We build robot cells and sell them through dealers to small and medium metal and plastics shops.
Those shops want a six-axis grinding and sanding arm with its own fixture table, to replace hand sanding of console panels.

1. Volume is 200 cells a year. It is a middle-priced product: cost matters, but not ahead of working life.
2. It sands the whole upper face of flat panels up to 700 x 500 mm. The table is at least 1.0 x 0.85 m, with its top 650 to 850 mm high, and takes 28 mm system clamps on its top and sides.
3. The arm reaches at least 1.6 m from its vertical axis to the wrist centre, carries 10 kg at the flange, turns ±150° at the base and moves its three main axes at 150°/s.
4. The disc presses down with a controlled force of up to 500 N and follows height errors of ±15 mm. It uses 115 mm pads with M8 threads: 500 N at 1,500 rpm, and 150 N at 5,000 rpm.
5. It returns to a taught point within 0.2 mm.
6. The robot changes heads by itself. A head stays on if air or power fails.
7. The arm holds its pose when power fails. It keeps its position count while switched off, also through five minutes of battery service.
8. Fixed interfaces:
   - floor: M16 anchors on a 335 mm square
   - tool flange: 62 mm spigot, 44 mm bore, eight M4 on 56 mm, one 4 mm pin hole
   - supply: our cabinet's 220 V three-phase drives and 24 V; air at 6 bar
   - our 4 kg wire feeder, mounted on the arm for dealers who also weld: two M6 screws 22 mm apart
9. Sanding dust all day; IP54.
10. Lines to the tool must not drag over the panel.
11. A dealer's mechanic can replace any motor without separating a joint.
12. The cell weighs under 650 kg, with no single lift over 400 kg.

# The design

## What 500 N at the disc does to the arm

The pressing force sizes the elbow and the wrist; the arm's own weight and the 10 kg payload size the shoulder. With a friction coefficient of 0.35, 500 N brings 175 N of drag. The spindle stands 174 mm ahead of the wrist centre. The disc's face lies up to 170.5 mm below it, and its working radius is 53.5 mm.

- Flange axis: √((500 × 0.0535)² + (175 × 0.1705)²) = 40 N m.
- Bend axis: 500 × 0.174 + 40 = 127 N m from the disc, which is also the roll axis's worst case. The flange drive stands in the forearm, so its bevel pinion loads the bend axis too, with 30/40 of the flange torque. The worst sum is 87 + √(40² + 30²) = 137 N m, of which the head's weight takes back about 8.
- Shoulder, 10 kg held straight out, estimated masses: (38 × 0.375 + 27 × 0.85 + 12 × 1.35 + 3 × 1.6 + 10 × 1.71) × 9.81 = 739 N m.

## Main choices

| Question | Chosen | Alternative, and why it loses |
|---|---|---|
| Who controls the force? | An air cylinder in the head moves a quill of about 3 kg | A force sensor at the flange: the whole arm would have to follow each height error |
| Cables past the base | A loop in a ring-shaped room round a solid reducer | A hollow reducer: dearer, and ±150° doesn't need endless turning |
| Wrist motors | In the forearm, with belts down the fork | At the elbow, with nested shafts: these would take room from the bore that the tool lines need |
| Links | Sand castings | Die castings: 200 a year won't repay the dies. Weldments: many seams round closed, curved boxes |

## Reach over the table

The shoulder axis is 220 mm out and 490 mm high. The lower arm is 750 mm long. The wrist centre lies 815 mm along the forearm and 240 mm above the elbow axis, so the second link is √(815² + 240²) = 850 mm. Reach is 220 + 750 + 850 = 1,820 mm.

The arm stands 930 mm behind the table's rear edge. On a centred 700 x 500 panel, the farthest corner is 1,735 mm from the waist axis. There, with the head upright and the panel's face 777 mm high, the wrist centre lies √(1,341² + 440²) = 1,411 mm from the shoulder axis, of 1,600 possible. The elbow then stands about 1,050 mm high, clear of the table. A fully straight arm at that height would bring the elbow down on the table's edge, and the table's own far corners are out of reach.

## Six drives against their loads

Ratings are motor torque × ratio × efficiency, capped by the reducer.

| Axis | Load while sanding, N m | Rated, N m | Drive |
|---|---|---|---|
| Waist | 175 N × 1.79 m = 313 | 1,100 | 1.8 kW, cycloidal 120:1 |
| Shoulder | 814, before weight relieves it | 1,110 | 1.8 kW, cycloidal 121:1 |
| Elbow | about 380 | 410 | 1 kW, cycloidal 164:1 |
| Roll | up to 127 | 140 | 600 W, belt 20:48, hollow strain wave 50:1 |
| Bend | about 129, on the disc's rim | 128 | 400 W, belt 20:26, strain wave 120:1 |
| Flange | 40 | 42 | 400 W, belt 20:26, strain wave 30:1, bevels 30:40 |

The elbow's load hardly changes across the panel. At the close edge the disc gives 567 N m, and the weight beyond the joint takes back an estimated 187. Acceleration draws on peak torque, which is 1.5 to 2.5 times the rating.

At 150°/s the waist motor turns at 25 × 120 = 3,000 rpm, and the elbow motor at 25 × 164 = 4,100 rpm. Their limits are 4,000 and 5,000.

The first three axes have M20 stop bolts. At peak torque the shoulder's takes 2,770 / 0.158 = 17.5 kN, so its lug strikes close above the bolt's seat, where the lever is short.

## A head that floats on air

At 40 mm bore, 500 N needs 500 / 1,257 mm² = 0.40 MPa, or 4 bar of the 6 available. The stroke is 35 mm. A hardened 60 mm ram rolls in a ball bush, which keeps the friction in the force low. The cylinder's splined rod takes the spindle's torque.

A spring-locked, air-released changer joins the head to the flange, so lost air leaves it locked. It sees 500 × 0.053 + 40 = 67 N m of its 100.

## Nine lines through a 30 mm tube

Four wrist-motor leads and five tool lines pass through a standing tube in the roll axis. They fill 22% of its bore. The tool lines go on under the forearm's arch, through a clip, between the fork's tines and through the 44 mm flange bore to the changer.

In the base, the harness loop lies between a pedestal of 116 mm radius and a drum of 170 mm inside radius. That leaves 54 mm of room. The power and signal connectors differ in size, so they can't be swapped.

## Materials and processes at 200 a year

| Pieces | Material | Process, and what it asks |
|---|---|---|
| Base | cast iron | Sand-cast on two cores, milled; 1.5° draft, 3 mm stock on machined faces |
| Turret, lower arm | ductile iron | Sand-cast, milled; the arm's core rests in its two windows |
| Elbow housing, forearm, side covers, wrist body | aluminium A356 | Sand-cast, milled; lighter where weight loads the shoulder |
| Roll shaft, flange sleeve | 42CrMo4 | Turned, hardened under the seals, ground |
| Ram | 100Cr6 | Turned, hardened where the balls run, ground |
| Bevel hub | C45 | Turned, blackened |
| Head housing | 6061-T6 | Milled from block, anodised |
| Head cap, quill, guard ring, guide tube, wrist caps, retainer | 6061-T6 | Turned; all but the tube drilled |
| Pulleys and belt wheels | 6061-T6 | Turned, teeth milled |
| Gear cover | 6061-T6 | Laser-cut, bored |
| Junction box, elbow cover | PA12 | Printed in nylon powder; no mould |
| Table plates and feet, parking plates, connector plate, motor plates, nut ring | S235 | Laser-cut; fitted holes reamed, threads tapped |
| Table legs and spigots | S235 | Sawn tube |
| Gaskets; bevel shim | NBR; DC01 | Laser-cut |
| Battery board | FR4 | Etched, populated |

Motors, reducers, bearings, seals, belts, bevel gears, valves, changer, cylinder, spindle, supercapacitor and connectors are bought.

## A table that stays put

The table is 1,200 x 1,000 mm and 730 mm high, with a 20 mm top, 12 mm sides and two ribs. Its holes are reamed to 28.1 mm and left unpainted, so that clamps fit. It stands free: at a friction of 0.2, 326 kg resists 640 N of push against 175 N of drag.

Two plates on its edge, to the robot's left, park the heads: one takes the head that comes off, the other holds the next. The arm turns the head on its side and lowers it onto two 5 mm pins, which go 20 mm into the changer's tool plate; the head then hangs outside the table. The nearer plate stands by the rear corner, where the forearm, in the sanding pose drawn, clears its pins by about 20 mm; 120 mm farther from the robot, they would stand under the wrist and stop the waist. At the farther plate the wrist centre lies √(1,317² + 410²) = 1,379 mm from the shoulder axis, of 1,600 possible, and the wrist bends by about 71°.

## Assembly and service

1. Anchor the base and fit its connector panel and reducer. Clamp the harness loop to the base and to the turret's underside, then lower the turret. Its motor follows, because the turret's screws go in through the motor's bore.
2. Fit the shoulder drive and hang the lower arm.
3. Build the elbow on the bench and bolt it on.
4. Bolt on the forearm while its fork is empty, then fit the wrist, its reducers, motors, belts and side covers.
5. Draw the harness on through the arm, close the elbow cover, and fit feeder and head.
6. Weld the table with its parking plates, press in their pins, fit the legs, set it in place, calibrate and teach the two parking places.

Each motor carries its joint's brake, so before one comes out the head must stand on blocks on the table, its quill pushed home. They bear at most 739 / 1.71 = 432 N, less than the disc does in sanding. The waist, shoulder and elbow motors also open grease chambers. The roll motor is the slow one: the gear cover and guide tube come out first, with their lines unplugged at the elbow. The cooling hose has no joint there and must be drawn back from the tool changer. A wrist motor's plugs don't pass its 20 mm lead hole, so they come off before its leads are drawn out.

## Check against the brief

| Need | Verdict |
|---|---|
| 200 a year, middle price | Processes suit the volume. Price isn't shown: the cell has to be costed. Nor is working life: that of the reducers, bearings, belts and flexing harness has to be worked out |
| Panel and table | Met: the panel's far corner needs 1,411 mm from the shoulder axis, of 1,600; 1.2 x 1.0 m, 730 high, with 28.1 mm holes in top and sides for the clamps |
| Reach, base turn | Met: 1,820 mm, ±167° |
| 10 kg, 150°/s | 10 kg: met by rating, 739 of 1,110 N m at the shoulder. Speed: 169°/s, within the motors' limits, but raising 10 kg at full reach at 150°/s takes 2.4 kW from the 1.8 kW shoulder motor, a short overload to be checked against the motor's torque curve at 3,025 rpm, then tested |
| 500 N, ±15 mm | Travel met: ±17.5 mm. Force met by estimate with the disc flat, pressing down: the elbow needs about 500 × 1.015 − 187 = 320 N m of 410, the bend axis 87 of 128. On its rim, 500 N is for short passes only: the bend axis needs about 129 N m, of 128 rated and 215 peak. At the 390 N that the spindle allows there in long passes, it needs 137 × 390/500 − 8 = 99 N m. Force accuracy to be tested |
| 500 N at 1,500 rpm | Met by rating with the disc flat, and to be tested: it needs 6.24 N m. A 5:1 gear would give 6.2 and just miss, so the spindle has 6:1, for 6.2 × 6/5 = 7.4 N m up to 2,000 × 5/6 = 1,667 rpm, and full power up to 5,000; the gear's life at that torque has to be checked |
| 150 N at 5,000 rpm | Met with the disc flat: 1.9 N m needed, 2.5 available at 1.3 kW. Missed on its rim alone, which allows about 130 N; 150 N needs 2.8 N m there. Flat panels are sanded with the disc flat, but the buyer must still say whether that is enough; if not, the spindle needs about 1.5 kW |
| Return within 0.2 mm | To be tested |
| Head change and retention | Retention: spring lock, to be tested under load. Unattended change: met by geometry, with two parking places, the farther at 1,379 mm of 1,600 from the shoulder axis. Pick-up is to be tested. A parked head's contacts lie open toward the table and its dust; a cover for them is still to be drawn |
| Holding and position count | Holding: brakes on all six axes, to be tested under load. Count: a lithium cell is to keep it while switched off, but the cell and its holder aren't in the model yet. Battery service: not shown. Without the cell, the supercapacitor on the battery board bridges 0.47 F × 5,700 Ω × ln(3.3/2.75) = 8 min when new, of 5 needed, but that load is assumed; the encoders' real current and the capacitor's tolerance and ageing have to go into the sum, then to be tested |
| Interfaces | Met: M16 anchors on 335 mm; 62 mm spigot, 44 mm bore, eight M4 and one 4 mm pin hole on 56 mm; 220 V, 24 V and 6 bar; two M6 22 mm apart. The feeder is mounted, but the arm has no supply line for it: a hose pack must be added, for which the lower arm has threads |
| IP54 | Seals and gaskets fitted, but the base's room, with the bare battery board, has only a labyrinth at the turret and an open 6 mm drain. The drain needs a filter plug and the board a coating; then to be tested |
| Tool lines | Met: close under the forearm's arch and through its fork to the flange, then short links at the head, the lowest 153 − 95 − 3 = 55 mm above the disc's face |
| Motor replacement | Met, with the preparation above |
| Mass | Met by estimate: 594 kg; heaviest lift 326 kg |

These limits stay open, and the buyer has yet to answer on them:

- On its rim alone, the disc takes 9.4 N m at 500 N. Long passes there are held to 7.4 / 9.4 × 500 = 390 N, and at 5,000 rpm to about 130 N. More would take a stronger spindle and bend drive.
- Overhead, the arm's weight adds to the load, so with the forearm level the elbow's rating holds the force to about 190 N.
- Beyond 125° of bend, the quill must stay at mid-stroke or less, or the pad can touch the forearm. The controller must enforce that, or the bend's range must end at 125°.
- The feet have no levelling screws, so an uneven floor needs shims.
- A parked head stands up to 900 + 39 + 32 = 971 mm high, so the arm must pass over it raised. The controller has to block that space except for the head change itself.
- Where milled faces meet cast skin, edges stay square and need hand brushing before paint.

I won't release the cell before the life of the spindle's gear is checked, the other open points above are settled, and all the tests named above are passed.

design.py (build123d, millimetres) builds the pieces and their assembly, and ends with product, the parts list, where each made piece names the folder of its shop programs. Its other words: bodies: what moves as one, the first standing still; joins: how the copies of a body hold; joints: a tree, each at 0 in the pose drawn; stops: copies that meet at the end of a range; couples: gears, screws, belts and cables; cables: drawn only; order: each copy with the way it comes from, and how far; show: about six seconds of the product at work; stands: false if it is held, hung or bolted down; mounted: what a wall, door or bench holds; yearly: how many are made in a year; spec: the ratings, loads, sizes and flows of such a product; drives: what moves each axis; tools: tool points with their payload. Part 1 of 5:

FILE: design.py
"""Six-axis hollow-wrist grinding robot with a force-controlled head, at its fixture table."""
import functools
import math
from bisect import bisect
from itertools import accumulate

from build123d import *


def polar(d, n, start=0.0, at=(0, 0)):
    """n places on a circle of diameter d."""
    return [(at[0] + d / 2 * math.cos(t), at[1] + d / 2 * math.sin(t)) for t in (math.radians(start + 360 * k / n) for k in range(n))]


def grid(u, v, at=(0, 0)):
    """The four corners of a rectangle u by v."""
    return [(at[0] + a * u / 2, at[1] + b * v / 2) for a, b in ((-1, -1), (1, -1), (1, 1), (-1, 1))]


def oblong(u0, u1, v0, v1, r):
    """A rectangle with round corners, as the circles (u, v, r) that its outline runs round."""
    return [(u0 + r, v0 + r, r), (u1 - r, v0 + r, r), (u1 - r, v1 - r, r), (u0 + r, v1 - r, r)]


# ---------------------------------------------------------------- Axes
# Each link has its own frame: X forward, Y to the robot's left, Z up.
ROBOT_AT = (-82, 1430, 0)  # foot of axis 1, from the middle of the table
SHOULDER_X, SHOULDER_Z = 220, 490
ARM_LENGTH = 750
ELBOW_OFFSET = 240
FOREARM_LENGTH = 815
FLANGE_X = 110
WAIST, SHOULDER, ELBOW = 89.5, 21.5, 11.5
BEND = -(SHOULDER + ELBOW)  # keeps the head upright
DRAFT = 1.5
STOCK = 3  # left on cast faces that are machined
LEAD_IN = 0.5
EDGE_BREAK = 0.5  # on cut edges that a hand meets
SLIP = 0.04  # comes off each spigot

# ---------------------------------------------------------------- Screws: pitch, tap drill, clearance hole, head, key
THREAD = {3: (0.5, 2.5, 3.4, 5.5, 2.5), 4: (0.7, 3.3, 4.5, 7, 3), 5: (0.8, 4.2, 5.5, 8.5, 4), 6: (1, 5, 6.6, 10, 5), 8: (1.25, 6.8, 9, 13, 6),
          10: (1.5, 8.5, 11, 16, 8), 12: (1.75, 10.2, 13.5, 18, 10), 16: (2, 14, 18, 24, 14), 20: (2.5, 17.5, 22, 30, 17)}
SUNK_HEAD = 2.24  # ISO 10642, times the thread

# ---------------------------------------------------------------- Servos (standard 130, 80 and 60 flanges) and reducers
MAIN_SERVO = dict(side=130, length=215, pilot=110, spigot=6, cord=2, circle=145, screw=8, flange=14, shaft=22, reach=55, key=6)
ELBOW_SERVO = dict(side=80, length=155, pilot=70, spigot=3, cord=1.5, circle=90, screw=5, flange=10, shaft=19, reach=35, key=6)
ROLL_SERVO = dict(side=60, length=150, pilot=50, spigot=3, circle=70, screw=5, flange=7, shaft=14, reach=30, key=5)
WRIST_SERVO = dict(ROLL_SERVO, length=122)
GLAND_WIDTH, GLAND_DEPTH = 1.35, 0.76  # the groove of a face O-ring, times its cord
BIG_CYCLO = dict(flange=221, body=186, length=80, front=22, seat=42, circle=204, screw=10, out=166, out_circle=84, out_screw=12, out_screws=12, gear=40, dowel=60)
SMALL_CYCLO = dict(flange=159, body=130, length=65, front=18, seat=34, circle=145, screw=6, out=114, out_circle=76, out_screw=10, out_screws=8, gear=32, dowel=48)
CASE_SCREWS = 12
CARRIER_SEAL, WAIST_SEAL = (56, 2), (145, 2)  # O-rings in the carriers' faces: inside the screws, and outside them where their heads lie in the grease
HOLLOW_WAVE = dict(flange=147, body=115, length=57, front=40, seat=51, circle=132, out=97, out_circle=72, pilot=48, bore=36, hub=54, hub_circle=45, hub_end=65)
FLAT_WAVE = dict(flange=110, body=85, length=29, front=15, seat=23, circle=102, out=54, out_circle=42, out_screw=8, inner_circle=24, shaft=14, shaft_end=45)
DOWEL, SMALL_DOWEL, PIN = (6, 18), (4, 14), (4, 12)  # pins clock axes 1 to 3 and 5, share the peak torque of axis 4, and locate the gear cover and the changer
DIAMOND_PLAY, DIAMOND_LAND = 0.05, 1  # a pin beside a pilot or a round pin has a diamond head, which gives 0.1 or more each way toward it
DIAMOND_PRESS = 0.015  # its shank is p6, and the floors of its two blind holes keep it in
ZERO_PIN = 4  # each axis is mastered by a pin through two reamed holes, one on either side of the joint

# ---------------------------------------------------------------- Belts of axes 4 to 6, round-tooth 5M
BELT_PITCH, BELT_WIDTH, BELT_PLAY = 5, 9, 0.3
PULLEY_TEETH, WRIST_WHEEL_TEETH, ROLL_WHEEL_TEETH = 20, 26, 48
ROLL_DRIVE, BEND_DRIVE, FLANGE_DRIVE = (82, ROLL_WHEEL_TEETH), (172, WRIST_WHEEL_TEETH), (140, WRIST_WHEEL_TEETH)  # teeth of the belt and of its wheel
PULLEY_LENGTH, PULLEY_RIM, PULLEY_OUT, SET_SCREW_TOP = 13, 2, 29.6, 13  # out: from the motor's flange


def pitch_radius(teeth):
    return teeth * BELT_PITCH / math.tau


def belt_span(teeth, wheel):
    """The centre distance at which a belt runs taut round a motor's pulley and a wheel."""
    free, step = (teeth - (PULLEY_TEETH + wheel) / 2) * BELT_PITCH, pitch_radius(wheel - PULLEY_TEETH)
    return (free + math.sqrt(free ** 2 - 8 * step ** 2)) / 4


# ---------------------------------------------------------------- Base
ANCHOR_SQUARE, ANCHOR_HOLE = 335, 18
DOWELS, SIDE_HOLES = [(130, 170), (-130, -170)], grid(356, 264)
PLATE_TOP, BASE_PARTING = 22, 12
EAR_RADIUS, PLATE_HALF = 42, 193
DRUM_R, DRUM_TOP, DRUM_WALL = 180, 250, 10
PEDESTAL_R = 116
WAIST_FACE = 280  # the carrier's face
WAIST_SEAT = WAIST_FACE - BIG_CYCLO["seat"]
BOX_TOP, BOX_HALF = 186, 112
BOX_LEAN, BOX_FACE = 8, -345  # the connector face leans back; its place square to that lean
BOX_MIDDLE = 53  # middle of that face, along the lean
PANEL_SIZE, PANEL_T = (212, 160), 4
PANEL_SCREWS = [(y, BOX_MIDDLE + z) for y in (-96, 0, 96) for z in (-70, 70)]
PANEL_WINDOW = (172, 120)
SOCKET_Y, SOCKET_CUTS, SOCKET_HOLES = (-62, 4), [(35, 86), (35, 66)], [(32, 103), (32, 83)]  # heavy-duty bulkhead housings: size 16B for power, 10B for signals
AIR_INLETS = [(48, BOX_MIDDLE - 42), (72, BOX_MIDDLE - 42)]
BOARD_AT, BOARD_SIZE, BOARD_HOLES, BOARD_POST, BOARD_T = (55, BOX_MIDDLE + 20), (52, 76), (44, 68), 8, 1.6
POST_X, POST_TOP = -222, 222
WAIST_DRAIN, DRAIN_FACE = (-44, 200.5), -188  # Y and Z of the grease outlet of axis 1, and where its plug lies
BASE_FLOOR, LOOP_R, LOOP_Z = 16, 142, 45  # the harness loop
CLAMP_ANGLE, CLAMP_R, CLAMP_FOOT = 264, 138, 24
CLAMP_AT, CLAMP_SCREW = (polar(2 * r, 1, CLAMP_ANGLE)[0] for r in (CLAMP_R, CLAMP_R + CLAMP_FOOT))
BASE_EARTH = (-125, 50)
STOP_BOLT = (20, 30, 36, 22)  # thread, its length, diameter and height of the sleeve
STOP_SEAT, LUG_END = -83, -86  # a lug passes 3 mm over its bolt's seat: the shoulder's peak torque, 17.5 kN on the bolt, bends the core to 460 MPa
GASKET_SHEET, GASKET_T = 1.2, 1  # as cut, and as squeezed
GASKET_SQUEEZE = (GASKET_SHEET - GASKET_T) / 2
GROMMET_D, GROMMET_LENGTH = 28, 9
HARNESS_LINES = [(-5.6, 0, 10), (5.6, 0, 10), (0, 8, 6), (0, -8, 6)]  # power, signals, air and cooling air in a grommet: place and diameter
JUNCTION_LINES = [(0, -4.5, 8), (0, 5.5, 6)]  # a main servo's motor and encoder
VALVE_LINES = [(-7.5, -1, 4), (-3.5, 6.5, 4), (0, -6, 6), (7.5, -1, 4), (3.5, 6.5, 4)]  # to each side of the cylinder, air in, to the changer's lock, signals

# ---------------------------------------------------------------- Turret
DISC_R, DISC_BOTTOM, LUG_BOTTOM = 200, 246, 225
WAIST_MOTOR_Z = 345
WAIST_CHAMBER_FLOOR = 300
BALL_R, BALL_LEFT = 137, 85
RING_R, RING_FACE = 122, -104
SHOULDER_FACE = -112  # the carrier's face
SHOULDER_MOTOR_Y = -4
NECK = [(70, 322, 40), (168, 300, 30), (SHOULDER_X, SHOULDER_Z - 50, 86), (SHOULDER_X - 10, SHOULDER_Z, 122)]
NECK_RIB = [(-20, 315, 25), (150, 310, 30), (SHOULDER_X - 25, SHOULDER_Z - 15, 105)]
NECK_RIGHT, NECK_WALL = -64, 10
PLUG_AT, PLUG_Z = (SHOULDER_X, -20), SHOULDER_Z + BALL_R - 4
EYE_Z, EYE_FACE = 280, -228
JUNCTION = (-218, -126, -104, 36)  # the red box: X and Y from and to
JUNCTION_SEAT, JUNCTION_TOP = 308, 328
JUNCTION_SCREWS = grid(70, 118, ((JUNCTION[0] + JUNCTION[1]) / 2, (JUNCTION[2] + JUNCTION[3]) / 2))
ZERO_PAD = (53, 87, 252, 282)  # X and Z from and to
ZERO_PINS = [(74, -195), (74, 195)]
WAIST_ZERO = (ZERO_PINS[0][1], -ZERO_PINS[0][0])  # on the base, under the first of them with axis 1 at -90 degrees
RIM_PAD, RING_PAD = (148, 176, 250, 274), (200, 240, 590, 622)  # X and Z from and to
NECK_FLOOR, FLOOR_GROMMET, BALL_DRAIN = (368, 378), (150, 32), (235, 381)  # the wall that shuts the open ball off from the base
RING_CLAMP_SEAT, RING_CLAMP_AT = 93, (-63, SHOULDER_Z)  # holds the harness inboard of the shoulder's lug
RING_CLAMP_SCREW = (RING_CLAMP_AT[0] - CLAMP_FOOT, SHOULDER_Z)
HARNESS_HOLE = (-152, -6)
UPPER_CLAMP_ANGLE, UPPER_CLAMP_SEAT = 235, 262  # the moving end of the waist loop
UPPER_CLAMP_AT, UPPER_CLAMP_SCREW, UPPER_CLAMP_ROOT = (polar(2 * r, 1, UPPER_CLAMP_ANGLE)[0] for r in (CLAMP_R, CLAMP_R + CLAMP_FOOT, DISC_R - 16))
WAIST_GREASE, WAIST_GREASE_Y, WAIST_GREASE_SEAT = (0, 325), 107, 14  # X and Z of the port, where its plug lies, and its spot face
SHOULDER_STOP_R = 158
SHOULDER_BUFFERS, BUFFER_ROOTS = ([polar(2 * r, 1, a, (SHOULDER_X, SHOULDER_Z))[0] for a in (215, 276)] for r in (SHOULDER_STOP_R, RING_R - 4))
NECK_GROMMET = polar(2 * 160, 1, 240, (SHOULDER_X, SHOULDER_Z))[0]

# ---------------------------------------------------------------- Lower arm: Z along it, X from and to, Y from and to, fullness inside and outside, widest line
ARM_PARTING, ARM_WALL = -158, 7
CREASE, CREASE_DEPTH, CREASE_SIDE = (823, 138, 930), 2, -176  # the arc behind which the outer face steps down
ARM_ROWS = [(z, x0, x1, y0, y1, (5, n), ARM_PARTING) for z, x0, x1, y0, y1, n in (
    (-116, -116, 116, -208, -117, 3.5), (10, -116, 115, -216, -117, 3.4), (100, -116, 100, -238, -121, 2.8), (200, -114, 74, -250, -130, 2.5), (350, -116, 52, -244, -136, 2.5),
    (500, -112, 40, -231, -133, 2.5), (610, -104, 48, -214, -122, 2.8), (680, -96, 76, -201, -113, 3.4), (742, -92, 92, -190, -110, 4), (842, -92, 92, -184, -110, 4))]
ARM_ENDS = dict(start=(116, "z"), end=(92, "z"), at=Plane((0, 0, 0), (0, 0, 1), (0, 1, 0)))
LOW_POCKET = [(0, 0, 78), (-18, 118, 28)]
HIGH_POCKET = [(-50, 640, 30), (0, ARM_LENGTH, 70)]
ELBOW_FACE = -106  # the carrier's face
LOW_FLOOR, HIGH_FLOOR, ARM_PILOT = -134, -124, 4
ARM_PADS = [(-38, 227, -252), (-62, 559, -222)]
PAD_HOLE_PITCH, INNER_HOLES = 40, grid(20, 180, (-32, 390))
ARM_FOOT = ARM_PADS[0][2] - 4  # the clips' posts are cast as high as the lower pad, for the casting to stand on
ARM_CLAMPS = [(-18, 108, -214), (-46, 655, -172)]
ARM_DRAINS = [(-36, 122), (0, 122), (-64, 628), (-36, 628)]
ARM_GROMMETS, ARM_GROMMET_Y, ARM_GROMMET_TURNS = [(-22, 205), (-30, 575)], (-131.5, -128.5), (-138.5, 136)
SHOULDER_LUG = [(*polar(2 * SHOULDER_STOP_R, 1, a)[0], 16) for a in (84, 112)]
ELBOW_STOP_R = 112
ELBOW_LUGS = [[(*polar(2 * ELBOW_STOP_R, 1, a, (0, ARM_LENGTH))[0], 12) for a in ends] for ends in ((213, 223), (296, 306))]
SHOULDER_ZERO, ELBOW_ZERO = (-36, 112), (-57.5, -64)  # the mastering holes, from their axes

# ---------------------------------------------------------------- Elbow housing: the origin lies on axis 4, above axis 3
ELBOW_AXIS = (0, -ELBOW_OFFSET)
BARREL_R, BARREL_RIM, BARREL_LEFT = 92, -100, 42
ELBOW_MOTOR_Y = -20
WEB = [(10, -ELBOW_OFFSET, 84), (150, -165, 50), (272, -45, 34), (150, -20, 30), (80, -66, -35)]
WEB_RIGHT, WEB_LEFT, WEB_WALL, WEB_RIM = -68, 46, 7, 10
SIDE_BOX = [(168, -48, 36), (258, -42, 36), (272, 44, 26), (178, 34, 36)]
SIDE_BOX_FACE, SIDE_COVER_T = -155, 14
ROLL_MOTOR_Y, ROLL_MOTOR_PLAY = round(belt_span(*ROLL_DRIVE), 1), 1  # the motor slides that far each way, to tension the belt
NUT_RING, NUT_RING_SEAT = (84, 44, 5), 140
GEAR_CASE, GEAR_WALL = [(0, 0, 85), (ROLL_MOTOR_Y, 0, 57)], 9
CASE_BACK, CASE_FLOOR, ROLL_MOTOR_X = 108, 138, 148
ROLL_BELT_X = ROLL_MOTOR_X - PULLEY_OUT + PULLEY_RIM + BELT_PLAY
ROLL_WHEEL_X = ROLL_BELT_X + BELT_WIDTH + BELT_PLAY + PULLEY_RIM
ROLL_FACE = 191  # the reducer's output
SNOUT_R, SNOUT_FACE = 58, 325
ROLL_ZERO = (0, -50)  # the mastering hole
ROLL_BEARING, ROLL_BEARING_X, ROLL_SEAL = (60, 85, 13), 303, (60, 85, 8)
ROLL_FLOAT = 0.5  # the reducer locates the shaft, and the inner ring floats on a g6 seat
FEEDER_PAD_Z, FEEDER_SCREWS = 72, [(x, 36) for x in (228, 250)]
VALVE_SEAT, VALVE_BLOCK, VALVE_HEIGHT, VALVE_FOOT = -72, (193, 273, -14, 40), 50, 8
VALVE_SCREWS, VALVE_PORTS = [(215, 0), (251, 0)], [(201 + 16 * k, -104) for k in range(5)]
PORT_Z, PORTS = 68, [(205, -92), (255, -92)]
PORT_PAD, WEB_BOSS, WEB_PAD = (186, 274, 50, 77), (203, -140), [(0, -150, 7), (40, -130, 7)]
ELBOW_BUFFER, ELBOW_BUFFER_ROOT = (polar(2 * r, 1, 42, ELBOW_AXIS)[0] for r in (ELBOW_STOP_R, BARREL_R - 6))
LEAD_HOLE, SPLITTER_AT, SPLITTER_SEAT = (226, -100), (150, -135), 49
SPLITTER_SIZE, PLUG_OUT = (96, 56, 18), 22
SPLITTER_SCREWS, POWER_PLUGS, SIGNAL_PLUGS = ([(SPLITTER_AT[0] + u, SPLITTER_AT[1] + v) for u, v in places]
                                              for places in ([(-41, 21), (41, -21)], [(-26, -14), (0, -14), (26, -14)], [(-13, 14), (13, 14)]))
GEAR_COVER_T, GUIDE_TUBE, TUBE_SEAT = 6, (35, 30, 222), 33
COVER_SLOT = (4.04, 0.6)  # width, and between its centres
TUBE_SEAL, TUBE_SEAL_X, TUBE_BUSH, TUBE_BUSH_X = (35, 42, 7), 190, (35, 39, 20), 303  # in the roll shaft
JOURNAL_PLAY, JOURNAL_LENGTH = 0.06, 24  # the guide tube's end in that bush, f7 once anodised
ELBOW_GREASE, EXHAUST_AT = (-30, -ELBOW_OFFSET), (196, -78)

# ---------------------------------------------------------------- Forearm: the same origin; a negative radius is a hollow of the outline
WRIST_END_R = 81
FORE_OUTLINE = [(368, 16, 20), (530, -894, -900), (655, -121, -118), (FOREARM_LENGTH, 0, WRIST_END_R), (785, 105, -27), (560, -400, 521), (520, -878, 1000), (368, 91, 20)]
FORE_HALF, FORE_RIM, TINE_INSIDE, TINE_SEAT = 84, 13, 59, 68
FORE_SIDE = FORE_HALF * math.tan(math.radians(DRAFT))  # what the draft takes off the outline at the sides
HUB_FACE, HUB_SEAT, SHAFT_END = 329, 347, 333
HUB_CIRCLE, ROLL_BORE, CHANNEL_R = 49, 38, 32
WINDOW_X = 590
RISERS, RISER_D, RISER_SEAT = [(395, 0), (491, 0)], 20, 27  # where the wrist motors' leads rise
RISER_LINES = [(3.2, 0, 5), (-3.7, 0, 4)]  # motor and encoder
LINE_CLIP, LINE_CLIP_SEAT, LINE_CLIP_EYE = (575, 0), 31, 13.5  # holds the tool lines up, clear of the disc
TINE_BEAD_R = 150
SIDE_COVER, COVER_WALL, COVER_EDGE = 19, 5, 12
COVER_OUT = FORE_HALF + GASKET_T + SIDE_COVER
CAP_SEAT, COVER_SCREW_SEAT, COVER_PARTING = COVER_OUT - 1.5, 94, FORE_HALF + GASKET_T - 2.5
CAP_D, CAP_T, CAP_PILOT, CAP_CIRCLE = 120, 3.5, 96, 108
CAP_FACE = CAP_SEAT + GASKET_T
WRIST_MOTOR_Z = 69
MOTOR_PLATE, MOTOR_PLATE_HOLES = (104, 64, 5), (86, 40)
BEND_MOTOR_AT, FLANGE_MOTOR_AT = ((FOREARM_LENGTH - math.sqrt(belt_span(*n) ** 2 - WRIST_MOTOR_Z ** 2), WRIST_MOTOR_Z) for n in (BEND_DRIVE, FLANGE_DRIVE))
MOTOR_WINDOWS = [(way, oblong(x - 38, x + 33, z - 32, z + 32, 5)) for way, (x, z) in ((-1, BEND_MOTOR_AT), (1, FLANGE_MOTOR_AT))]
WRIST_AXIS = (FOREARM_LENGTH, 0)
WAVE_FACE = TINE_SEAT - FLAT_WAVE["front"]

# ---------------------------------------------------------------- Wrist: the origin is the wrist centre
WRIST_R, WRIST_HALF, WRIST_FRONT = 57, 56, 84
WRIST_GAP = (-39, 23, 16)  # the cable way: Y from and to, X of its front wall
CHEEK_SEAT, CHEEK_BEARING, CHEEK_CAP = -42, (65, 85, 10), 35
CHEEK_SPOT_FACE, DRIVER_HOLES = 14, polar(40, 2, 90)  # each capped hole in the left cheek faces two screws of the right one
CHEEK_BEARING_Y, CHEEK_FLOAT = 44, 0.5  # the inner ring floats on the bevel hub
WRIST_GREASE, WRIST_GREASE_Z, BEND_ZERO_R = (54, 0), 55, 72
BEVEL_MODULE, BEVEL_PINION, BEVEL_RING, BEVEL_FACE = 2, 30, 40, 10
BEVEL_BACKLASH, BEVEL_SHIM, PINION_BACK = 0.03, 0.5, 43
FLANGE_BEARING, FLANGE_BEARING_X, FLANGE_SEAL = (60, 90, 13), 66, (65, 80, 8)
RETAINER_D, RETAINER_FRONT, RETAINER_CIRCLE = 109, 104, 99
FLANGE_SPIGOT, FLANGE_BORE, FLANGE_CIRCLE = 62, 44, 56
SLEEVE_SEAT, SLEEVE_TAIL, CHAMBER_FLOOR = 52, 18, 22
TAIL_GROOVE, CLIP_GROOVE = (49, 19, 21.6), (50.5, 24.4, 26)  # for an O-ring 48 x 2 and a snap ring: diameter, from, to

# ---------------------------------------------------------------- Head: the origin lies on the spindle's axis, level with axis 6
CHANGER_D, MASTER_T, TOOL_PLATE_T = 68, 11, 9
HEAD_D, HEAD_BOTTOM, HEAD_TOP, HEAD_PAD = 88, -45, 69, 60
HEAD_X = FLANGE_X + MASTER_T + TOOL_PLATE_T + HEAD_D / 2
HEAD_CAP_D, HEAD_CAP_T, HEAD_CAP_CIRCLE, HEAD_CAP_PILOT = 78, 15, 79, 70
CYLINDER_PORTS, SENSOR_X, CAP_FLAT, CAP_PORT_Z, PORT_RECESS = [(-19, -9), (-19, 9)], -21, -32, 79.5, 1.15
STROKE, PRESS_FORCE = 35, 500
QUILL_D, QUILL_BOTTOM, QUILL_TOP, QUILL_SEAM = 78, -128, -23, -65  # the seam stays under the wiper at the top of the stroke
BULKHEAD = (-36, -30)
RAM_D, RAM_BORE, RAM_FLOOR, RAM_TOP, RAM_SCREWS = 60, 52, -24, 49, polar(42, 6)
GUIDE_D, GUIDE_RACE, GUIDE_Z, CAGE_Z = 78, 68, (-5, 55), (0, 40)
ROD_D, ROD_FLATS, RAM_SLOT = 16, 13, 13.1
WIPER_GROOVE, WIPER_Z, WIPER_T, WIPER_LIP = 83, -43.5, 3, 80.5
BREATHER_Z = 61.5
QUILL_CIRCLE, SPINDLE_PLUG_Z, SPINDLE_PLUG_OUT = 69, -73, 24
AIR_ELBOW_Z, AIR_ELBOW_SEAT, AIR_ELBOW_OUT = -95, -38, 10
SPINDLE_D, SPINDLE_TOP, SPINDLE_CIRCLE = 60, -42, 51
VENTS = polar(57, 8, -22.5)[:6]  # the cooling air leaves here, and blows the dust off the spindle's nose
GUARD_D, GUARD_T, DISC_D, DISC_Z = 108, 6, 115, -153

# ---------------------------------------------------------------- Table: welded from laser-cut plate, its faces left as rolled
TABLE_L, TABLE_W, TABLE_H, TABLE_SIDE = 1200, 1000, 730, 200
TOP_T, SIDE_T, RIB_H, TABLE_HOLE = 20, 12, 80, 28.1  # system 28: the holes are reamed and left bare, for bolts and dogs of 27.95 to 28
TOP_PITCH, LONG_PITCH, SHORT_PITCH, ROW_PITCH = (157, 135), 100, 90, 60
LEGS = grid(1000, 800)
LEG_D, LEG_WALL, FOOT_D, FOOT_T = 100, 5, 200, 10
SPIGOT_D, SPIGOT_WALL, SPIGOT_LENGTH, LEG_SCREW_Z = 88.9, 10, 230, 508
PARK_PLATE, PARK_Z, PARK_Y = (70, 150), TABLE_H - 16, (450, 0)  # on the top's edge, clear of the wrist's path: one plate takes the head that comes off, the other holds the next
PARK_PIN, PARK_SEAT, PARK_PITCH = (5, 45), 13, 48  # the pins stand 32 high, which holds the changer's rim 2 mm clear of the plate
PARK_PINS = [(TABLE_L / 2 + SIDE_T / 2, y + u) for y in PARK_Y for u in (-PARK_PITCH / 2, PARK_PITCH / 2)]


# ---------------------------------------------------------------- Lofted bodies
def section(x, y0, y1, z0, z1, n, mid, slope, side):
    """The outline across X at x: y0 to y1 wide at height mid, z0 to z1 high. n: 2 an ellipse, 3 full, 6 nearly square; (above, below) if they differ. Both halves lean in from mid by slope, the draft."""
    y, half, edges = (y0 + y1) / 2, (y1 - y0) / 2, []
    for high, power in zip((z1 - mid, z0 - mid), n if isinstance(n, tuple) else (n, n)):
        if abs(high) < 1e-6:
            edges.append(Edge.make_line((x, y1, mid), (x, y0, mid)))
            continue
        lean = min(slope * abs(high), 0.6 * half)
        turns = [k * math.pi / 400 for k in range(401)]
        rise = [abs(math.sin(t)) ** (2 / power) if 0 < k < 400 else 0 for k, t in enumerate(turns)]
        fine = [Vector(x, y + (half - lean * r) * math.copysign(abs(math.cos(t)) ** (2 / power), math.cos(t)), mid + high * r) for t, r in zip(turns, rise)]
        run = [0, *accumulate((b - a).length for a, b in zip(fine, fine[1:]))]
        spots = [(bisect(run, s := run[-1] * k / 12) - 1, s) for k in range(1, 12)]
        points = [fine[0], *(fine[i] + (fine[i + 1] - fine[i]) * ((s - run[i]) / (run[i + 1] - run[i])) for i, s in spots), fine[-1]]
        ways = [Vector(0, -lean, way * high).normalized() * (run[-1] / 12) for way in (1, -1)]
        edges.append(Edge.make_spline(points, ways, parameters=list(range(13)), scale=False))
    return Wire([edges[side < 0], Edge.make_line((x, y0, mid), (x, y1, mid))] if side else edges)


def rounded(s, depth, how):
    """Rows that close the end s over depth: a "dome", a barrel about "y" or "z" (which narrows at its tip, for draft), or "flat" with an edge of that radius."""
    x, y0, y1, z0, z1, n, mid = s
    y, out = (y0 + y1) / 2, []
    for f in (0.12, 0.2, 0.3, 0.4, 0.5, 0.6, 0.7, 0.8, 0.87, 0.93, 0.97, 0.99, 1):
        fy, fz = {"dome": (f, f), "y": (1, f), "z": (f, 1 - (1 - f) ** 4 * 1.3), "flat": (1, 1)}[how]
        edge = abs(depth) * (1 - f) * (how == "flat")
        out.append((x + depth * (1 - math.sqrt(1 - f * f)), y + (y0 - y) * fy + edge, y + (y1 - y) * fy - edge, mid + (z0 - mid) * fz + edge, mid + (z1 - mid) * fz - edge, n, mid))
    return out


def even(rows):
    """Rows at even steps, on curves that pass through the given ones and never overshoot them: a loft through uneven sections bulges."""
    flat = [(*r[:5], *(r[5] if isinstance(r[5], tuple) else (r[5], r[5])), r[6]) for r in rows]
    steps = [math.hypot(b[0] - a[0], max(abs(v - u) for u, v in zip(a[1:5], b[1:5]))) for a, b in zip(flat, flat[1:])]
    rates = [[(v - u) / h for u, v in zip(a, b)] for a, b, h in zip(flat, flat[1:], steps)]
    slopes = [rates[0], *([2 * p * q / (p + q) if p * q > 0 else 0 for p, q in zip(a, b)] for a, b in zip(rates, rates[1:])), rates[-1]]
    out, count = [], min(max(round(sum(steps) / 15), 20), 40)
    for i in range(count):
        s, k = i * sum(steps) / (count - 1), 0
        while k < len(steps) - 1 and s > steps[k]:
            s, k = s - steps[k], k + 1
        t, h = s / steps[k], steps[k]
        r = [(1 + 2 * t) * (1 - t) ** 2 * a + t * (1 - t) ** 2 * h * p + t * t * (3 - 2 * t) * b + t * t * (t - 1) * h * q for a, b, p, q in zip(flat[k], flat[k + 1], slopes[k], slopes[k + 1])]
        out.append((*r[:5], (r[5], r[6]), r[7]))
    return out


def laid(rows, wall, start, end, past):
    rows = [(*r[:5], r[5] if len(r) > 5 else 2.5, r[6] if len(r) > 6 else (r[3] + r[4]) / 2) for r in rows]
    if wall:
        slope = lambda k, i: (rows[min(k + 1, len(rows) - 1)][i] - rows[max(k - 1, 0)][i]) / (rows[min(k + 1, len(rows) - 1)][0] - rows[max(k - 1, 0)][0])
        rows = [(r[0], *(r[i] + wall * math.hypot(1, slope(k, i)) * (1 if i % 2 else -1) for i in range(1, 5)), *r[5:]) for k, r in enumerate(rows)]
    for way, how in ((1, start), (-1, end)):
        first, rest = (rows[0], rows[1:]) if way > 0 else (rows[-1], rows[-2::-1])
        first = (first[0] + way * (wall if how else -past * bool(wall)), *first[1:])
        rows = ((rounded(first, way * max(how[0] - wall, 1), how[1]) if how else [first]) + rest)[::way]
    return even(rows)


def body(rows, wall=0.0, start=None, end=None, side=0, past=1.0, draft=1.5, at=Plane.XY):
    """A smooth solid along X through rows (x, y0, y1, z0, z1, n, mid); n and mid may be left off; mid = z0 (a flat bottom) is for solid bodies with square or dome ends only.
    start, end: (depth, "dome", "y", "z" or "flat") closes that end inside the first or last x, round or with an edge radius, and the next row lies further in than depth; None cuts it square and leaves it open.
    With wall: the room inside, which runs past an open end. side: 1 or -1 gives only what lies above or below mid; a room then reaches 1 past it, so that a half shell is the one less the other. at: where X, Y and Z lie."""
    rows = [(*r[:6], r[6] - side * bool(wall)) for r in laid(rows, wall, start, end, past)]
    near = [(rows[max(k - 1, 0)], rows[min(k + 1, len(rows) - 1)]) for k in range(len(rows))]
    steep = [min(math.hypot(1, max(abs(b[1] - a[1]), abs(b[2] - a[2])) / (b[0] - a[0])), 4) for a, b in near]
    return Solid.make_loft([at * section(*r, math.tan(math.radians(draft)) * s, side) for r, s in zip(rows, steep)])


# ---------------------------------------------------------------- Outlines, drafted bodies and machined features
# A side ("+X" ... "-Z") is the way that a face looks. On it, (u, v) are (Y, Z), (X, Z) or (X, Y).
CUTS = []  # the machined features of the piece last built, from which its programs are written


def spot(side, level, u=0.0, v=0.0):
    return Vector(*{"X": (level, u, v), "Y": (u, level, v), "Z": (u, v, level)}[side[1]])


def sign(side):
    return 1 if side[0] == "+" else -1


def facing(side, level, u=0.0, v=0.0):
    """The plane at that place which looks to that side."""
    return Plane(spot(side, level, u, v), spot(side, 0, 1, 0), spot(side, sign(side)))


def hull(circles, inset=0.0):
    """The outline that runs anticlockwise round circles (u, v, r), as its arcs: centre, radius, first angle, sweep."""
    circles, normals = [(u, v, r - inset) for u, v, r in circles], []
    for (u, v, r), (u2, v2, r2) in zip(circles, circles[1:] + circles[:1]):
        normals.append(math.atan2(v2 - v, u2 - u) + math.asin((r - r2) / math.hypot(u2 - u, v2 - v)) - math.pi / 2)
    return [((u, v), r, a, (b - a) % math.tau - math.tau * (r < 0)) for (u, v, r), a, b in zip(circles, normals[-1:] + normals[:-1], normals)]


def on_arc(arc, part):
    (u, v), r, first, sweep = arc
    return u + r * math.cos(first + part * sweep), v + r * math.sin(first + part * sweep)


def outline(side, level, circles, inset=0.0):
    if len(circles) == 1:
        return Wire.make_circle(circles[0][2] - inset, facing(side, level, *circles[0][:2]))
    points = [[spot(side, level, *on_arc(arc, part)) for part in (0, 0.5, 1)] for arc in hull(circles, inset)]
    return Wire([e for a, b in zip(points, points[1:] + points[:1]) for e in (Edge.make_three_point_arc(*a), Edge.make_line(a[2], b[0]))])


def spaced(circles, inset, count, shift=0.0):
    """Places at even steps along an outline, to the half millimetre."""
    wire = outline("+Z", 0, circles, inset)
    return [(round(2 * p.X) / 2, round(2 * p.Y) / 2) for p in (wire.position_at((k + shift) / count) for k in range(count))]


def prism(axis, low, high, circles, inset=0.0):
    return Solid.extrude(Face(outline("+" + axis, low, circles, inset)), spot("+" + axis, high - low))


def rod(axis, low, high, d, at=(0, 0)):
    return Solid.make_cylinder(d / 2, abs(high - low), facing("+" + axis, min(low, high), *at))


def block(x0, x1, y0, y1, z0, z1):
    return Solid.make_box(x1 - x0, y1 - y0, z1 - z0, Plane((x0, y0, z0)))


def drafted(axis, parting, ends, circles, edge=0.0, inset=0.0, draft=DRAFT):
    """A body that leans in from its outline at the parting to each of its ends, with round edges there."""
    halves = []
    for end in ends:
        face, way = Face(outline("+" + axis, parting, circles, inset)), spot("+" + axis, end - parting)
        half = Solid.extrude_taper(face if face.normal_at().dot(way) > 0 else -face, way, draft)
        halves.append(half.fillet(edge, half.faces().sort_by(Axis((0, 0, 0), way))[-1].edges()) if edge else half)
    return halves[0].fuse(*halves[1:]) if halves[1:] else halves[0]


def wedge(pull, reach, u0, u1):
    """A block along X whose two ends lean in from the parting: it gives draft to the ends of a barrel that lies in the parting."""
    return drafted(pull, 0, (reach, -reach), oblong(u0, u1, -150, 150, 8))


def spun(axis, points, at=(0, 0)):
    """A body of revolution from points (radius, place along the axis) or (radius, place, corner radius)."""
    side = "+" + axis
    corners = [spot(side, p[1], at[0] + p[0], at[1]) for p in points]
    face = Face(Wire.make_polygon(corners))
    for corner, p in zip(corners, points):
        if len(p) > 2:
            face = face.fillet_2d(p[2], [face.vertices().sort_by_distance(corner)[0]])
    return Solid.revolve(face, 360, Axis(spot(side, 0, *at), spot(side, 1)))


def cut(*tools):
    add(list(tools), mode=Mode.SUBTRACT)


def machined(tools, **feature):
    CUTS.append(feature)
    cut(*[Rot(0, feature.get("lean", 0), 0) * tool for tool in tools])


def face_off(side, level, u0, u1, v0, v1, rise=2 * STOCK, lean=0, note="face"):
    """An open face: all that stands above the level within the rectangle goes."""
    tool = Solid.extrude(Face(Wire.make_polygon([spot(side, level, *p) for p in ((u0, v0), (u1, v0), (u1, v1), (u0, v1))])), spot(side, sign(side) * rise))
    machined([tool], kind="face", side=side, level=level, span=(u0, u1, v0, v1), rise=rise, lean=lean, note=note)


def bore(side, top, floor, d, at=(0, 0), cored=0, fit=False, lead_in=True, note="bore"):
    """A round recess from top down to floor. cored: the diameter that is open before. A fit is finished to H7 and has a lead-in, unless a wider step leads into it."""
    lead = [(d / 2, top - sign(side) * LEAD_IN), (d / 2 + LEAD_IN, top)] if fit and lead_in else [(d / 2, top)]
    machined([spun(side[1], [(0, floor), (d / 2, floor), *lead, (0, top)], at)], kind="bore", side=side, level=top, floor=floor, d=d, at=at, cored=cored, fit=fit, lead_in=lead_in, note=note)


def pocket(side, top, floor, circles, note="pocket"):
    machined([prism(side[1], min(top, floor), max(top, floor), circles)], kind="pocket", side=side, level=top, floor=floor, circles=circles, note=note)


def square_seat(side, top, floor, half, cutter, at=(0, 0), through=0, note="motor seat"):
    """A motor's seat, swept by one wide cutter that comes out of the pilot bore. through: from behind, through a bore of that diameter."""
    machined([prism(side[1], min(top, floor), max(top, floor), oblong(at[0] - half, at[0] + half, at[1] - half, at[1] + half, cutter / 2))],
             kind="square seat", side=side, level=top, floor=floor, half=half, cutter=cutter, at=at, through=through, note=note)


def back_face(side, level, d, width, through, at=(0, 0), note="seat, from behind"):
    """A seat that looks away from the side: a T-slot cutter reaches it through a bore."""
    machined([rod(side[1], level, level - sign(side) * width, d, at)], kind="back face", side=side, level=level, d=d, width=width, through=through, at=at, note=note)


def drilled(side, top, places, d, depth, flat=False, ream=False, sunk=0, lean=0, note="holes"):
    """Holes from top down. flat: a counterbore or spot face. sunk: the diameter of a countersink."""
    end = top - sign(side) * depth
    mouth = [(d / 2, top - sign(side) * (sunk - d) / 2), (sunk / 2, top)] if sunk else [(d / 2, top)]
    machined([spun(side[1], [(0, end), (d / 2, end), *mouth, (0, top)], at) for at in places],
             kind="drill", side=side, level=top, places=places, d=d, depth=depth, flat=flat, ream=ream, sunk=sunk, lean=lean, note=note)


def clearance(side, top, places, m, depth, sunk=False, note="screw holes"):
    drilled(side, top, places, THREAD[m][2], depth, sunk=SUNK_HEAD * m if sunk else 0, note=note)


def tapped(side, top, places, m, depth, lean=0, fine=0, note="threads"):
    """Threads of that depth; the tap drill goes two pitches further. fine: the pitch, if it isn't the coarse one."""
    pitch, core = (fine, m - fine) if fine else THREAD[m][:2]
    end, tip = top - sign(side) * depth, top - sign(side) * (depth + 2 * pitch)
    machined([spun(side[1], [(0, tip), (core / 2, tip), (core / 2, end), (m / 2, end), (m / 2, top), (0, top)], at) for at in places],
             kind="tap", side=side, level=top, places=places, m=m, pitch=pitch, core=core, depth=depth, lean=lean, note=note)


def dowel_holes(side, top, places, d, depth):
    drilled(side, top, places, d, depth, ream=True, note="dowel holes")


def zero_hole(side, top, at, depth):
    drilled(side, top, [at], ZERO_PIN, depth, ream=True, note="hole for the mastering pin")


def broken(points):
    """A lathe contour (diameter, z) with a chamfer on each square outside corner; it runs anticlockwise round the section."""
    out = []
    for (d0, z0), (d, z), (d1, z1) in zip(points[-1:] + points[:-1], points, points[1:] + points[:1]):
        a, b = Vector((d - d0) / 2, z - z0), Vector((d1 - d) / 2, z1 - z)
        if (d > 12 or 0 < d < 5) and a.cross(b).Z > 0 and abs(a.dot(b)) < 1e-6 and min(a.length, b.length) > 2.2 * LEAD_IN:
            a, b = a.normalized() * LEAD_IN, b.normalized() * LEAD_IN
            out += [(d - 2 * a.X, z - a.Y), (d + 2 * b.X, z + b.Y)]
        else:
            out.append((d, z))
    return out


def stepped(steps):
    """Steps (diameter, from, to) as the corners of a contour."""
    corners = [(d, z) for d, low, high in steps for z in (low, high)]
    return [p for p, before in zip(corners, [None] + corners) if p != before]


def lathe_body(outside, inside=None):
    """A body about Z from its steps outside and inside, each from the bottom up."""
    contour = broken(stepped(outside) + stepped(inside or [(0, outside[0][1], outside[-1][2])])[::-1])
    return contour, spun("Z", [(d / 2, z) for d, z in contour])


def turned(outside, inside=None):
    contour, solid = lathe_body(outside, inside)
    CUTS.append(dict(kind="turn", contour=contour))
    add(solid)


def groove(d, low, high):
    CUTS.append(dict(kind="groove", d=d, low=low, high=high))
    cut(rod("Z", low, high, d + 10) - rod("Z", low, high, d))


def keyway(shaft, key, low, high):
    """A DIN 6885 keyway toward +X."""
    CUTS.append(dict(kind="keyway", w=key, to=shaft / 2 + 0.46 * key, low=low, high=high))
    cut(block(0, shaft / 2 + 0.46 * key, -key / 2, key / 2, low, high))


def case_holes(unit, at=(0, 0)):
    return polar(unit["circle"], CASE_SCREWS, 15, at)


def carrier_holes(unit, at=(0, 0)):
    return polar(unit["out_circle"], unit["out_screws"], 180 / unit["out_screws"], at)


def case_dowel(unit, at=(0, 0)):
    return polar(unit["circle"], 1, 0, at)


def carrier_dowel(unit, at=(0, 0)):
    return polar(2 * unit["dowel"], 1, 0, at)


def servo_holes(servo, at=(0, 0)):
    return polar(servo["circle"], 4, 45, at)


def motor_gland(side, seat, servo, at=(0, 0)):
    """The recess at the mouth of a motor's pilot, in which its flange squeezes an O-ring."""
    pilot, cord = servo["pilot"], servo["cord"]
    bore(side, seat + sign(side) * (STOCK + 2), seat - sign(side) * GLAND_DEPTH * cord, round(pilot + 2 * GLAND_WIDTH * cord, 1), at, cored=pilot - 2, note="O-ring recess")


def moved(at, by):
    return at[0] + by[0], at[1] + by[1]


# ---------------------------------------------------------------- Castings: each has a skin as cast, its cores, and its machining
@functools.cache
def base_skin():
    h, plate = ANCHOR_SQUARE / 2, []
    for k in range(4):
        plate += [(*tuple(Vector(u, v).rotate(Axis.Z, 90 * k))[:2], r) for u, v, r in ((h, h, EAR_RADIUS), (68, PLATE_HALF + 120, -120), (-68, PLATE_HALF + 120, -120))]
    lean = Rot(0, BOX_LEAN, 0)
    with BuildPart() as skin:
        add(drafted("Z", BASE_PARTING, (PLATE_TOP, -STOCK), plate, 3))
        add(spun("Z", [(0, 15), (DRUM_R + 12, 15), (DRUM_R + 12, PLATE_TOP - 1), (DRUM_R + 5, PLATE_TOP + 9, 20), (DRUM_R, DRUM_TOP + STOCK), (0, DRUM_TOP + STOCK)]))
        box = drafted("Z", BASE_PARTING, (BOX_TOP,), oblong(-380, -100, -BOX_HALF - 5, BOX_HALF + 5, 12), 8)
        add(box - lean * block(BOX_FACE - 100, BOX_FACE - STOCK, -200, 200, -100, 300))
        cut(*[drafted("Z", -STOCK, (5,), [(*at, 11)], 2, draft=5) for at in SIDE_HOLES])  # reliefs
        add(drafted("Z", BOX_TOP - 5, (POST_TOP + STOCK,), [(POST_X, 0, 23), (-DRUM_R + 15, 0, 26)]))  # post of the waist buffer
        add(drafted("Z", BOX_TOP - 5, (POST_TOP,), [(*WAIST_ZERO, 9), (-150, WAIST_ZERO[1], 9)], 2))  # mastering boss
        add(drafted("Z", BOX_TOP - 5, (WAIST_DRAIN[1] + 11,), oblong(DRAIN_FACE - 0.5, -160, WAIST_DRAIN[0] - 12, WAIST_DRAIN[0] + 12, 4), 3))
    return skin.part


@functools.cache
def base_cores():
    """The ring-shaped room for the harness with the connector box, the reducer's well, and the hollow under it."""
    inner, top, floor = DRUM_R - DRUM_WALL, DRUM_TOP + STOCK, WAIST_FACE - BIG_CYCLO["length"] - 4
    well = BIG_CYCLO["body"] / 2 - STOCK
    room = spun("Z", [(PEDESTAL_R - 10, BASE_FLOOR, 5), (inner + 4, BASE_FLOOR, 5), (inner, top), (inner - 1, top + 40), (0, top + 40), (0, floor), (well, floor, 5), (well, WAIST_SEAT + STOCK),
                      (PEDESTAL_R, WAIST_SEAT + STOCK), (PEDESTAL_R, floor - 5, 10), (PEDESTAL_R - 10, floor - 25, 10)])
    w, h = PANEL_WINDOW
    mouth = Rot(0, BOX_LEAN, 0) * prism("X", BOX_FACE - 45, BOX_FACE + 40, oblong(-w / 2, w / 2, BOX_MIDDLE - h / 2, BOX_MIDDLE + h / 2, 8))
    box = prism("X", -325, -130, oblong(-BOX_HALF + 8, BOX_HALF - 8, BASE_PARTING + 10, BOX_TOP - 9, 8)) - Rot(0, BOX_LEAN, 0) * block(-500, BOX_FACE + 20, -200, 200, -100, 300)
    hollow = spun("Z", [(0, -40), (PEDESTAL_R - 21, -40), (PEDESTAL_R - 20, 0), (PEDESTAL_R - 21, floor - 11, 12), (0, floor - 11)])
    bridge = rod("X", -DRUM_R, -90, 20, WAIST_DRAIN)  # takes the grease outlet across the room, where the harness loop never comes
    return room.fuse(mouth, box) - bridge, hollow


def make_base():
    unit = BIG_CYCLO
    with BuildPart() as base:
        add(base_skin())
        cut(*base_cores())
        face_off("-Z", 0, -215, 215, -215, 215, STOCK + 1, note="mounting face")
        drilled("-Z", 0, grid(ANCHOR_SQUARE, ANCHOR_SQUARE), ANCHOR_HOLE, PLATE_TOP + 1, note="anchor holes")
        dowel_holes("-Z", 0, DOWELS, 12, PLATE_TOP + 1)
        drilled("-Z", 0, [(-u, v) for u, v in DOWELS] + SIDE_HOLES, 10.2, PLATE_TOP + 1, note="holes for the transport bolts")
        bore("+Z", DRUM_TOP + STOCK, DRUM_TOP, 2 * DRUM_R + 8, cored=2 * (DRUM_R - DRUM_WALL) - 4, note="rim")
        bore("+Z", WAIST_SEAT + STOCK, WAIST_SEAT, 2 * PEDESTAL_R + 4, cored=unit["body"] - 10, note="reducer seat")
        bore("+Z", WAIST_SEAT, WAIST_FACE - unit["length"] - 1, unit["body"], cored=unit["body"] - 10, fit=True, note="reducer pilot")
        tapped("+Z", WAIST_SEAT, case_holes(unit), unit["screw"], 24)
        dowel_holes("+Z", WAIST_SEAT, case_dowel(unit), DOWEL[0], DOWEL[1] / 2 + 1)
        zero_hole("+Z", POST_TOP, WAIST_ZERO, 12)
        bore("+Z", POST_TOP + STOCK, POST_TOP, 48, (POST_X, 0), note="buffer seat")
        tapped("+Z", POST_TOP, [(POST_X, 0)], STOP_BOLT[0], STOP_BOLT[1] + 4)
        tapped("+Z", BASE_FLOOR, [CLAMP_SCREW], 6, 10.5, note="thread for the harness clamp")
        tapped("+Z", BASE_FLOOR, [BASE_EARTH], 4, 10, note="thread for the earth lead")
        drilled("+X", PLATE_HALF + 2, [(0, BASE_FLOOR - 1)], 6, 30, note="drain")
        tapped("-X", DRAIN_FACE - 1, [WAIST_DRAIN], 10, 13, fine=1, note="grease outlet")
        drilled("-X", DRAIN_FACE + 13, [WAIST_DRAIN], 9, 100, note="grease way")
        face_off("-X", BOX_FACE, -125, 125, -45, 150, lean=BOX_LEAN, note="connector face")
        tapped("-X", BOX_FACE, PANEL_SCREWS, 5, 11, lean=BOX_LEAN)
    return base.part


@functools.cache
def turret_skin():
    axis, (x0, x1, y0, y1) = (SHOULDER_X, SHOULDER_Z), JUNCTION
    low, top = DISC_BOTTOM - STOCK, WAIST_MOTOR_Z + 2
    with BuildPart() as skin:
        add(spun("Z", [(0, low - 9), (DISC_R, low + 1), (DISC_R, 280, 10), (178, 297, 40), (122, 312, 20), (98, top, 5), (0, top + 4)]))
        add(Solid.make_sphere(BALL_R, facing("+Y", 0, *axis)) & block(0, 400, -100, BALL_LEFT, 300, 700))
        add(drafted("Y", -40, (RING_FACE - STOCK,), [(*axis, RING_R + 2)]))
        add(drafted("Y", 0, (NECK_RIGHT, 62), NECK, 16))
        add(drafted("Y", 0, (BALL_LEFT + 6,), NECK_RIB, 14) - rod("Y", 20, 200, 2 * BALL_R - 58, axis))
        cut(*[drafted("Y", way * 100, (0,), oblong(-76, 76, WAIST_MOTOR_Z + 4, 640, 12)) for way in (-1, 1)])  # room for the waist motor
        add(drafted("Y", 0, (y0 - 2, y1 + 2), oblong(x0 - 2, x1 + 2, 274, JUNCTION_SEAT + STOCK + 3, 7), 3))  # pad of the junction box
        add(drafted("Y", 0, (-15, 15), [(208, LUG_BOTTOM + 5, 5), (229, LUG_BOTTOM + 5, 5), (229, 271, 7), (190, 273, 5), (190, 256, 5), (198, 245, -5)], 3))  # stop lug
        add(drafted("Y", -120, (EYE_FACE - STOCK,), [(0, EYE_Z, 20)]))  # lifting boss
        add([drafted("Y", way * 120, (way * (DISC_R + 2),), oblong(*ZERO_PAD, 8), 3) for way in (-1, 1)])  # zero-mark pads
        add(rod("Z", 240, 290, 2 * DISC_R + 12) & drafted("Y", 0, (-150, 150), oblong(*RIM_PAD, 3)))  # pads on the rim
        add(prism("Z", 240, 290, [(226, -10, 6), (226, 10, 6), (182, 58, 6), (182, -58, 6)]) & drafted("Y", 0, (-70, 70), oblong(170, 240, 252, 272, 3)))  # gussets of the stop lug
        add([drafted("Y", -20, (RING_FACE + 3,), oblong(*pad, 5), 2) for pad in (RING_PAD, (RING_CLAMP_SEAT - 5, 125, SHOULDER_Z - 16, SHOULDER_Z + 16))])
        add([drafted("Y", 0, (STOP_SEAT - STOCK, 20), [(*at, 21), (*root, 21)]) for at, root in zip(SHOULDER_BUFFERS, BUFFER_ROOTS)])
    return skin.part

@functools.cache
def turret_cores():
    """The hollow of disc, grease chamber and neck; that of the ball, over the neck's floor; the reducer's well."""
    axis, unit = (SHOULDER_X, SHOULDER_Z), BIG_CYCLO
    gear, chamber = unit["gear"] / 2 + 4 - STOCK, MAIN_SERVO["pilot"] / 2 - STOCK
    under = spun("Z", [(0, 195), (DISC_R - 22, 204), (DISC_R - 22, 280, 10), (122, 301, 10), (93, 303, 5), (91, WAIST_FACE - ARM_PILOT - STOCK),
                       (gear, WAIST_FACE - ARM_PILOT - STOCK), (gear, WAIST_CHAMBER_FLOOR + STOCK), (chamber, WAIST_CHAMBER_FLOOR + STOCK, 4), (chamber, 385), (0, 387)])
    neck = prism("Y", NECK_RIGHT + NECK_WALL, 62 - NECK_WALL, [(128, 288, 20), (160, 288, 14), (SHOULDER_X, SHOULDER_Z - 50, 74), (SHOULDER_X - 45, SHOULDER_Z - 60, 70)])
    ball = Solid.make_sphere(BALL_R - 12, facing("+Y", 0, *axis)) & block(0, 400, SHOULDER_MOTOR_Y + STOCK, BALL_LEFT - 12, 300, 700)
    drum = rod("Y", -120, SHOULDER_MOTOR_Y + STOCK, unit["flange"] + 14, axis)
    mouth = rod("Y", 40, BALL_LEFT + 45, 184, axis)
    pad = prism("Z", UPPER_CLAMP_SEAT - STOCK, 310, [(*UPPER_CLAMP_SCREW, 10), (*UPPER_CLAMP_ROOT, 10)])
    hollow = (under - pad).fuse(neck & block(0, 400, -100, 100, 200, NECK_FLOOR[0]))
    upper = (neck - drum).fuse(ball, mouth) & block(0, 400, -100, 200, NECK_FLOOR[1], 700)
    seat, floor = SHOULDER_FACE + unit["seat"] - STOCK, SHOULDER_FACE + unit["length"] + 3
    well = spun("Y", [(0, -150), (unit["flange"] / 2 - 3, -150), (unit["flange"] / 2 - 2, seat), (unit["body"] / 2 - STOCK, seat), (unit["body"] / 2 - STOCK, floor, 5), (0, floor)], axis)
    return hollow, upper, well
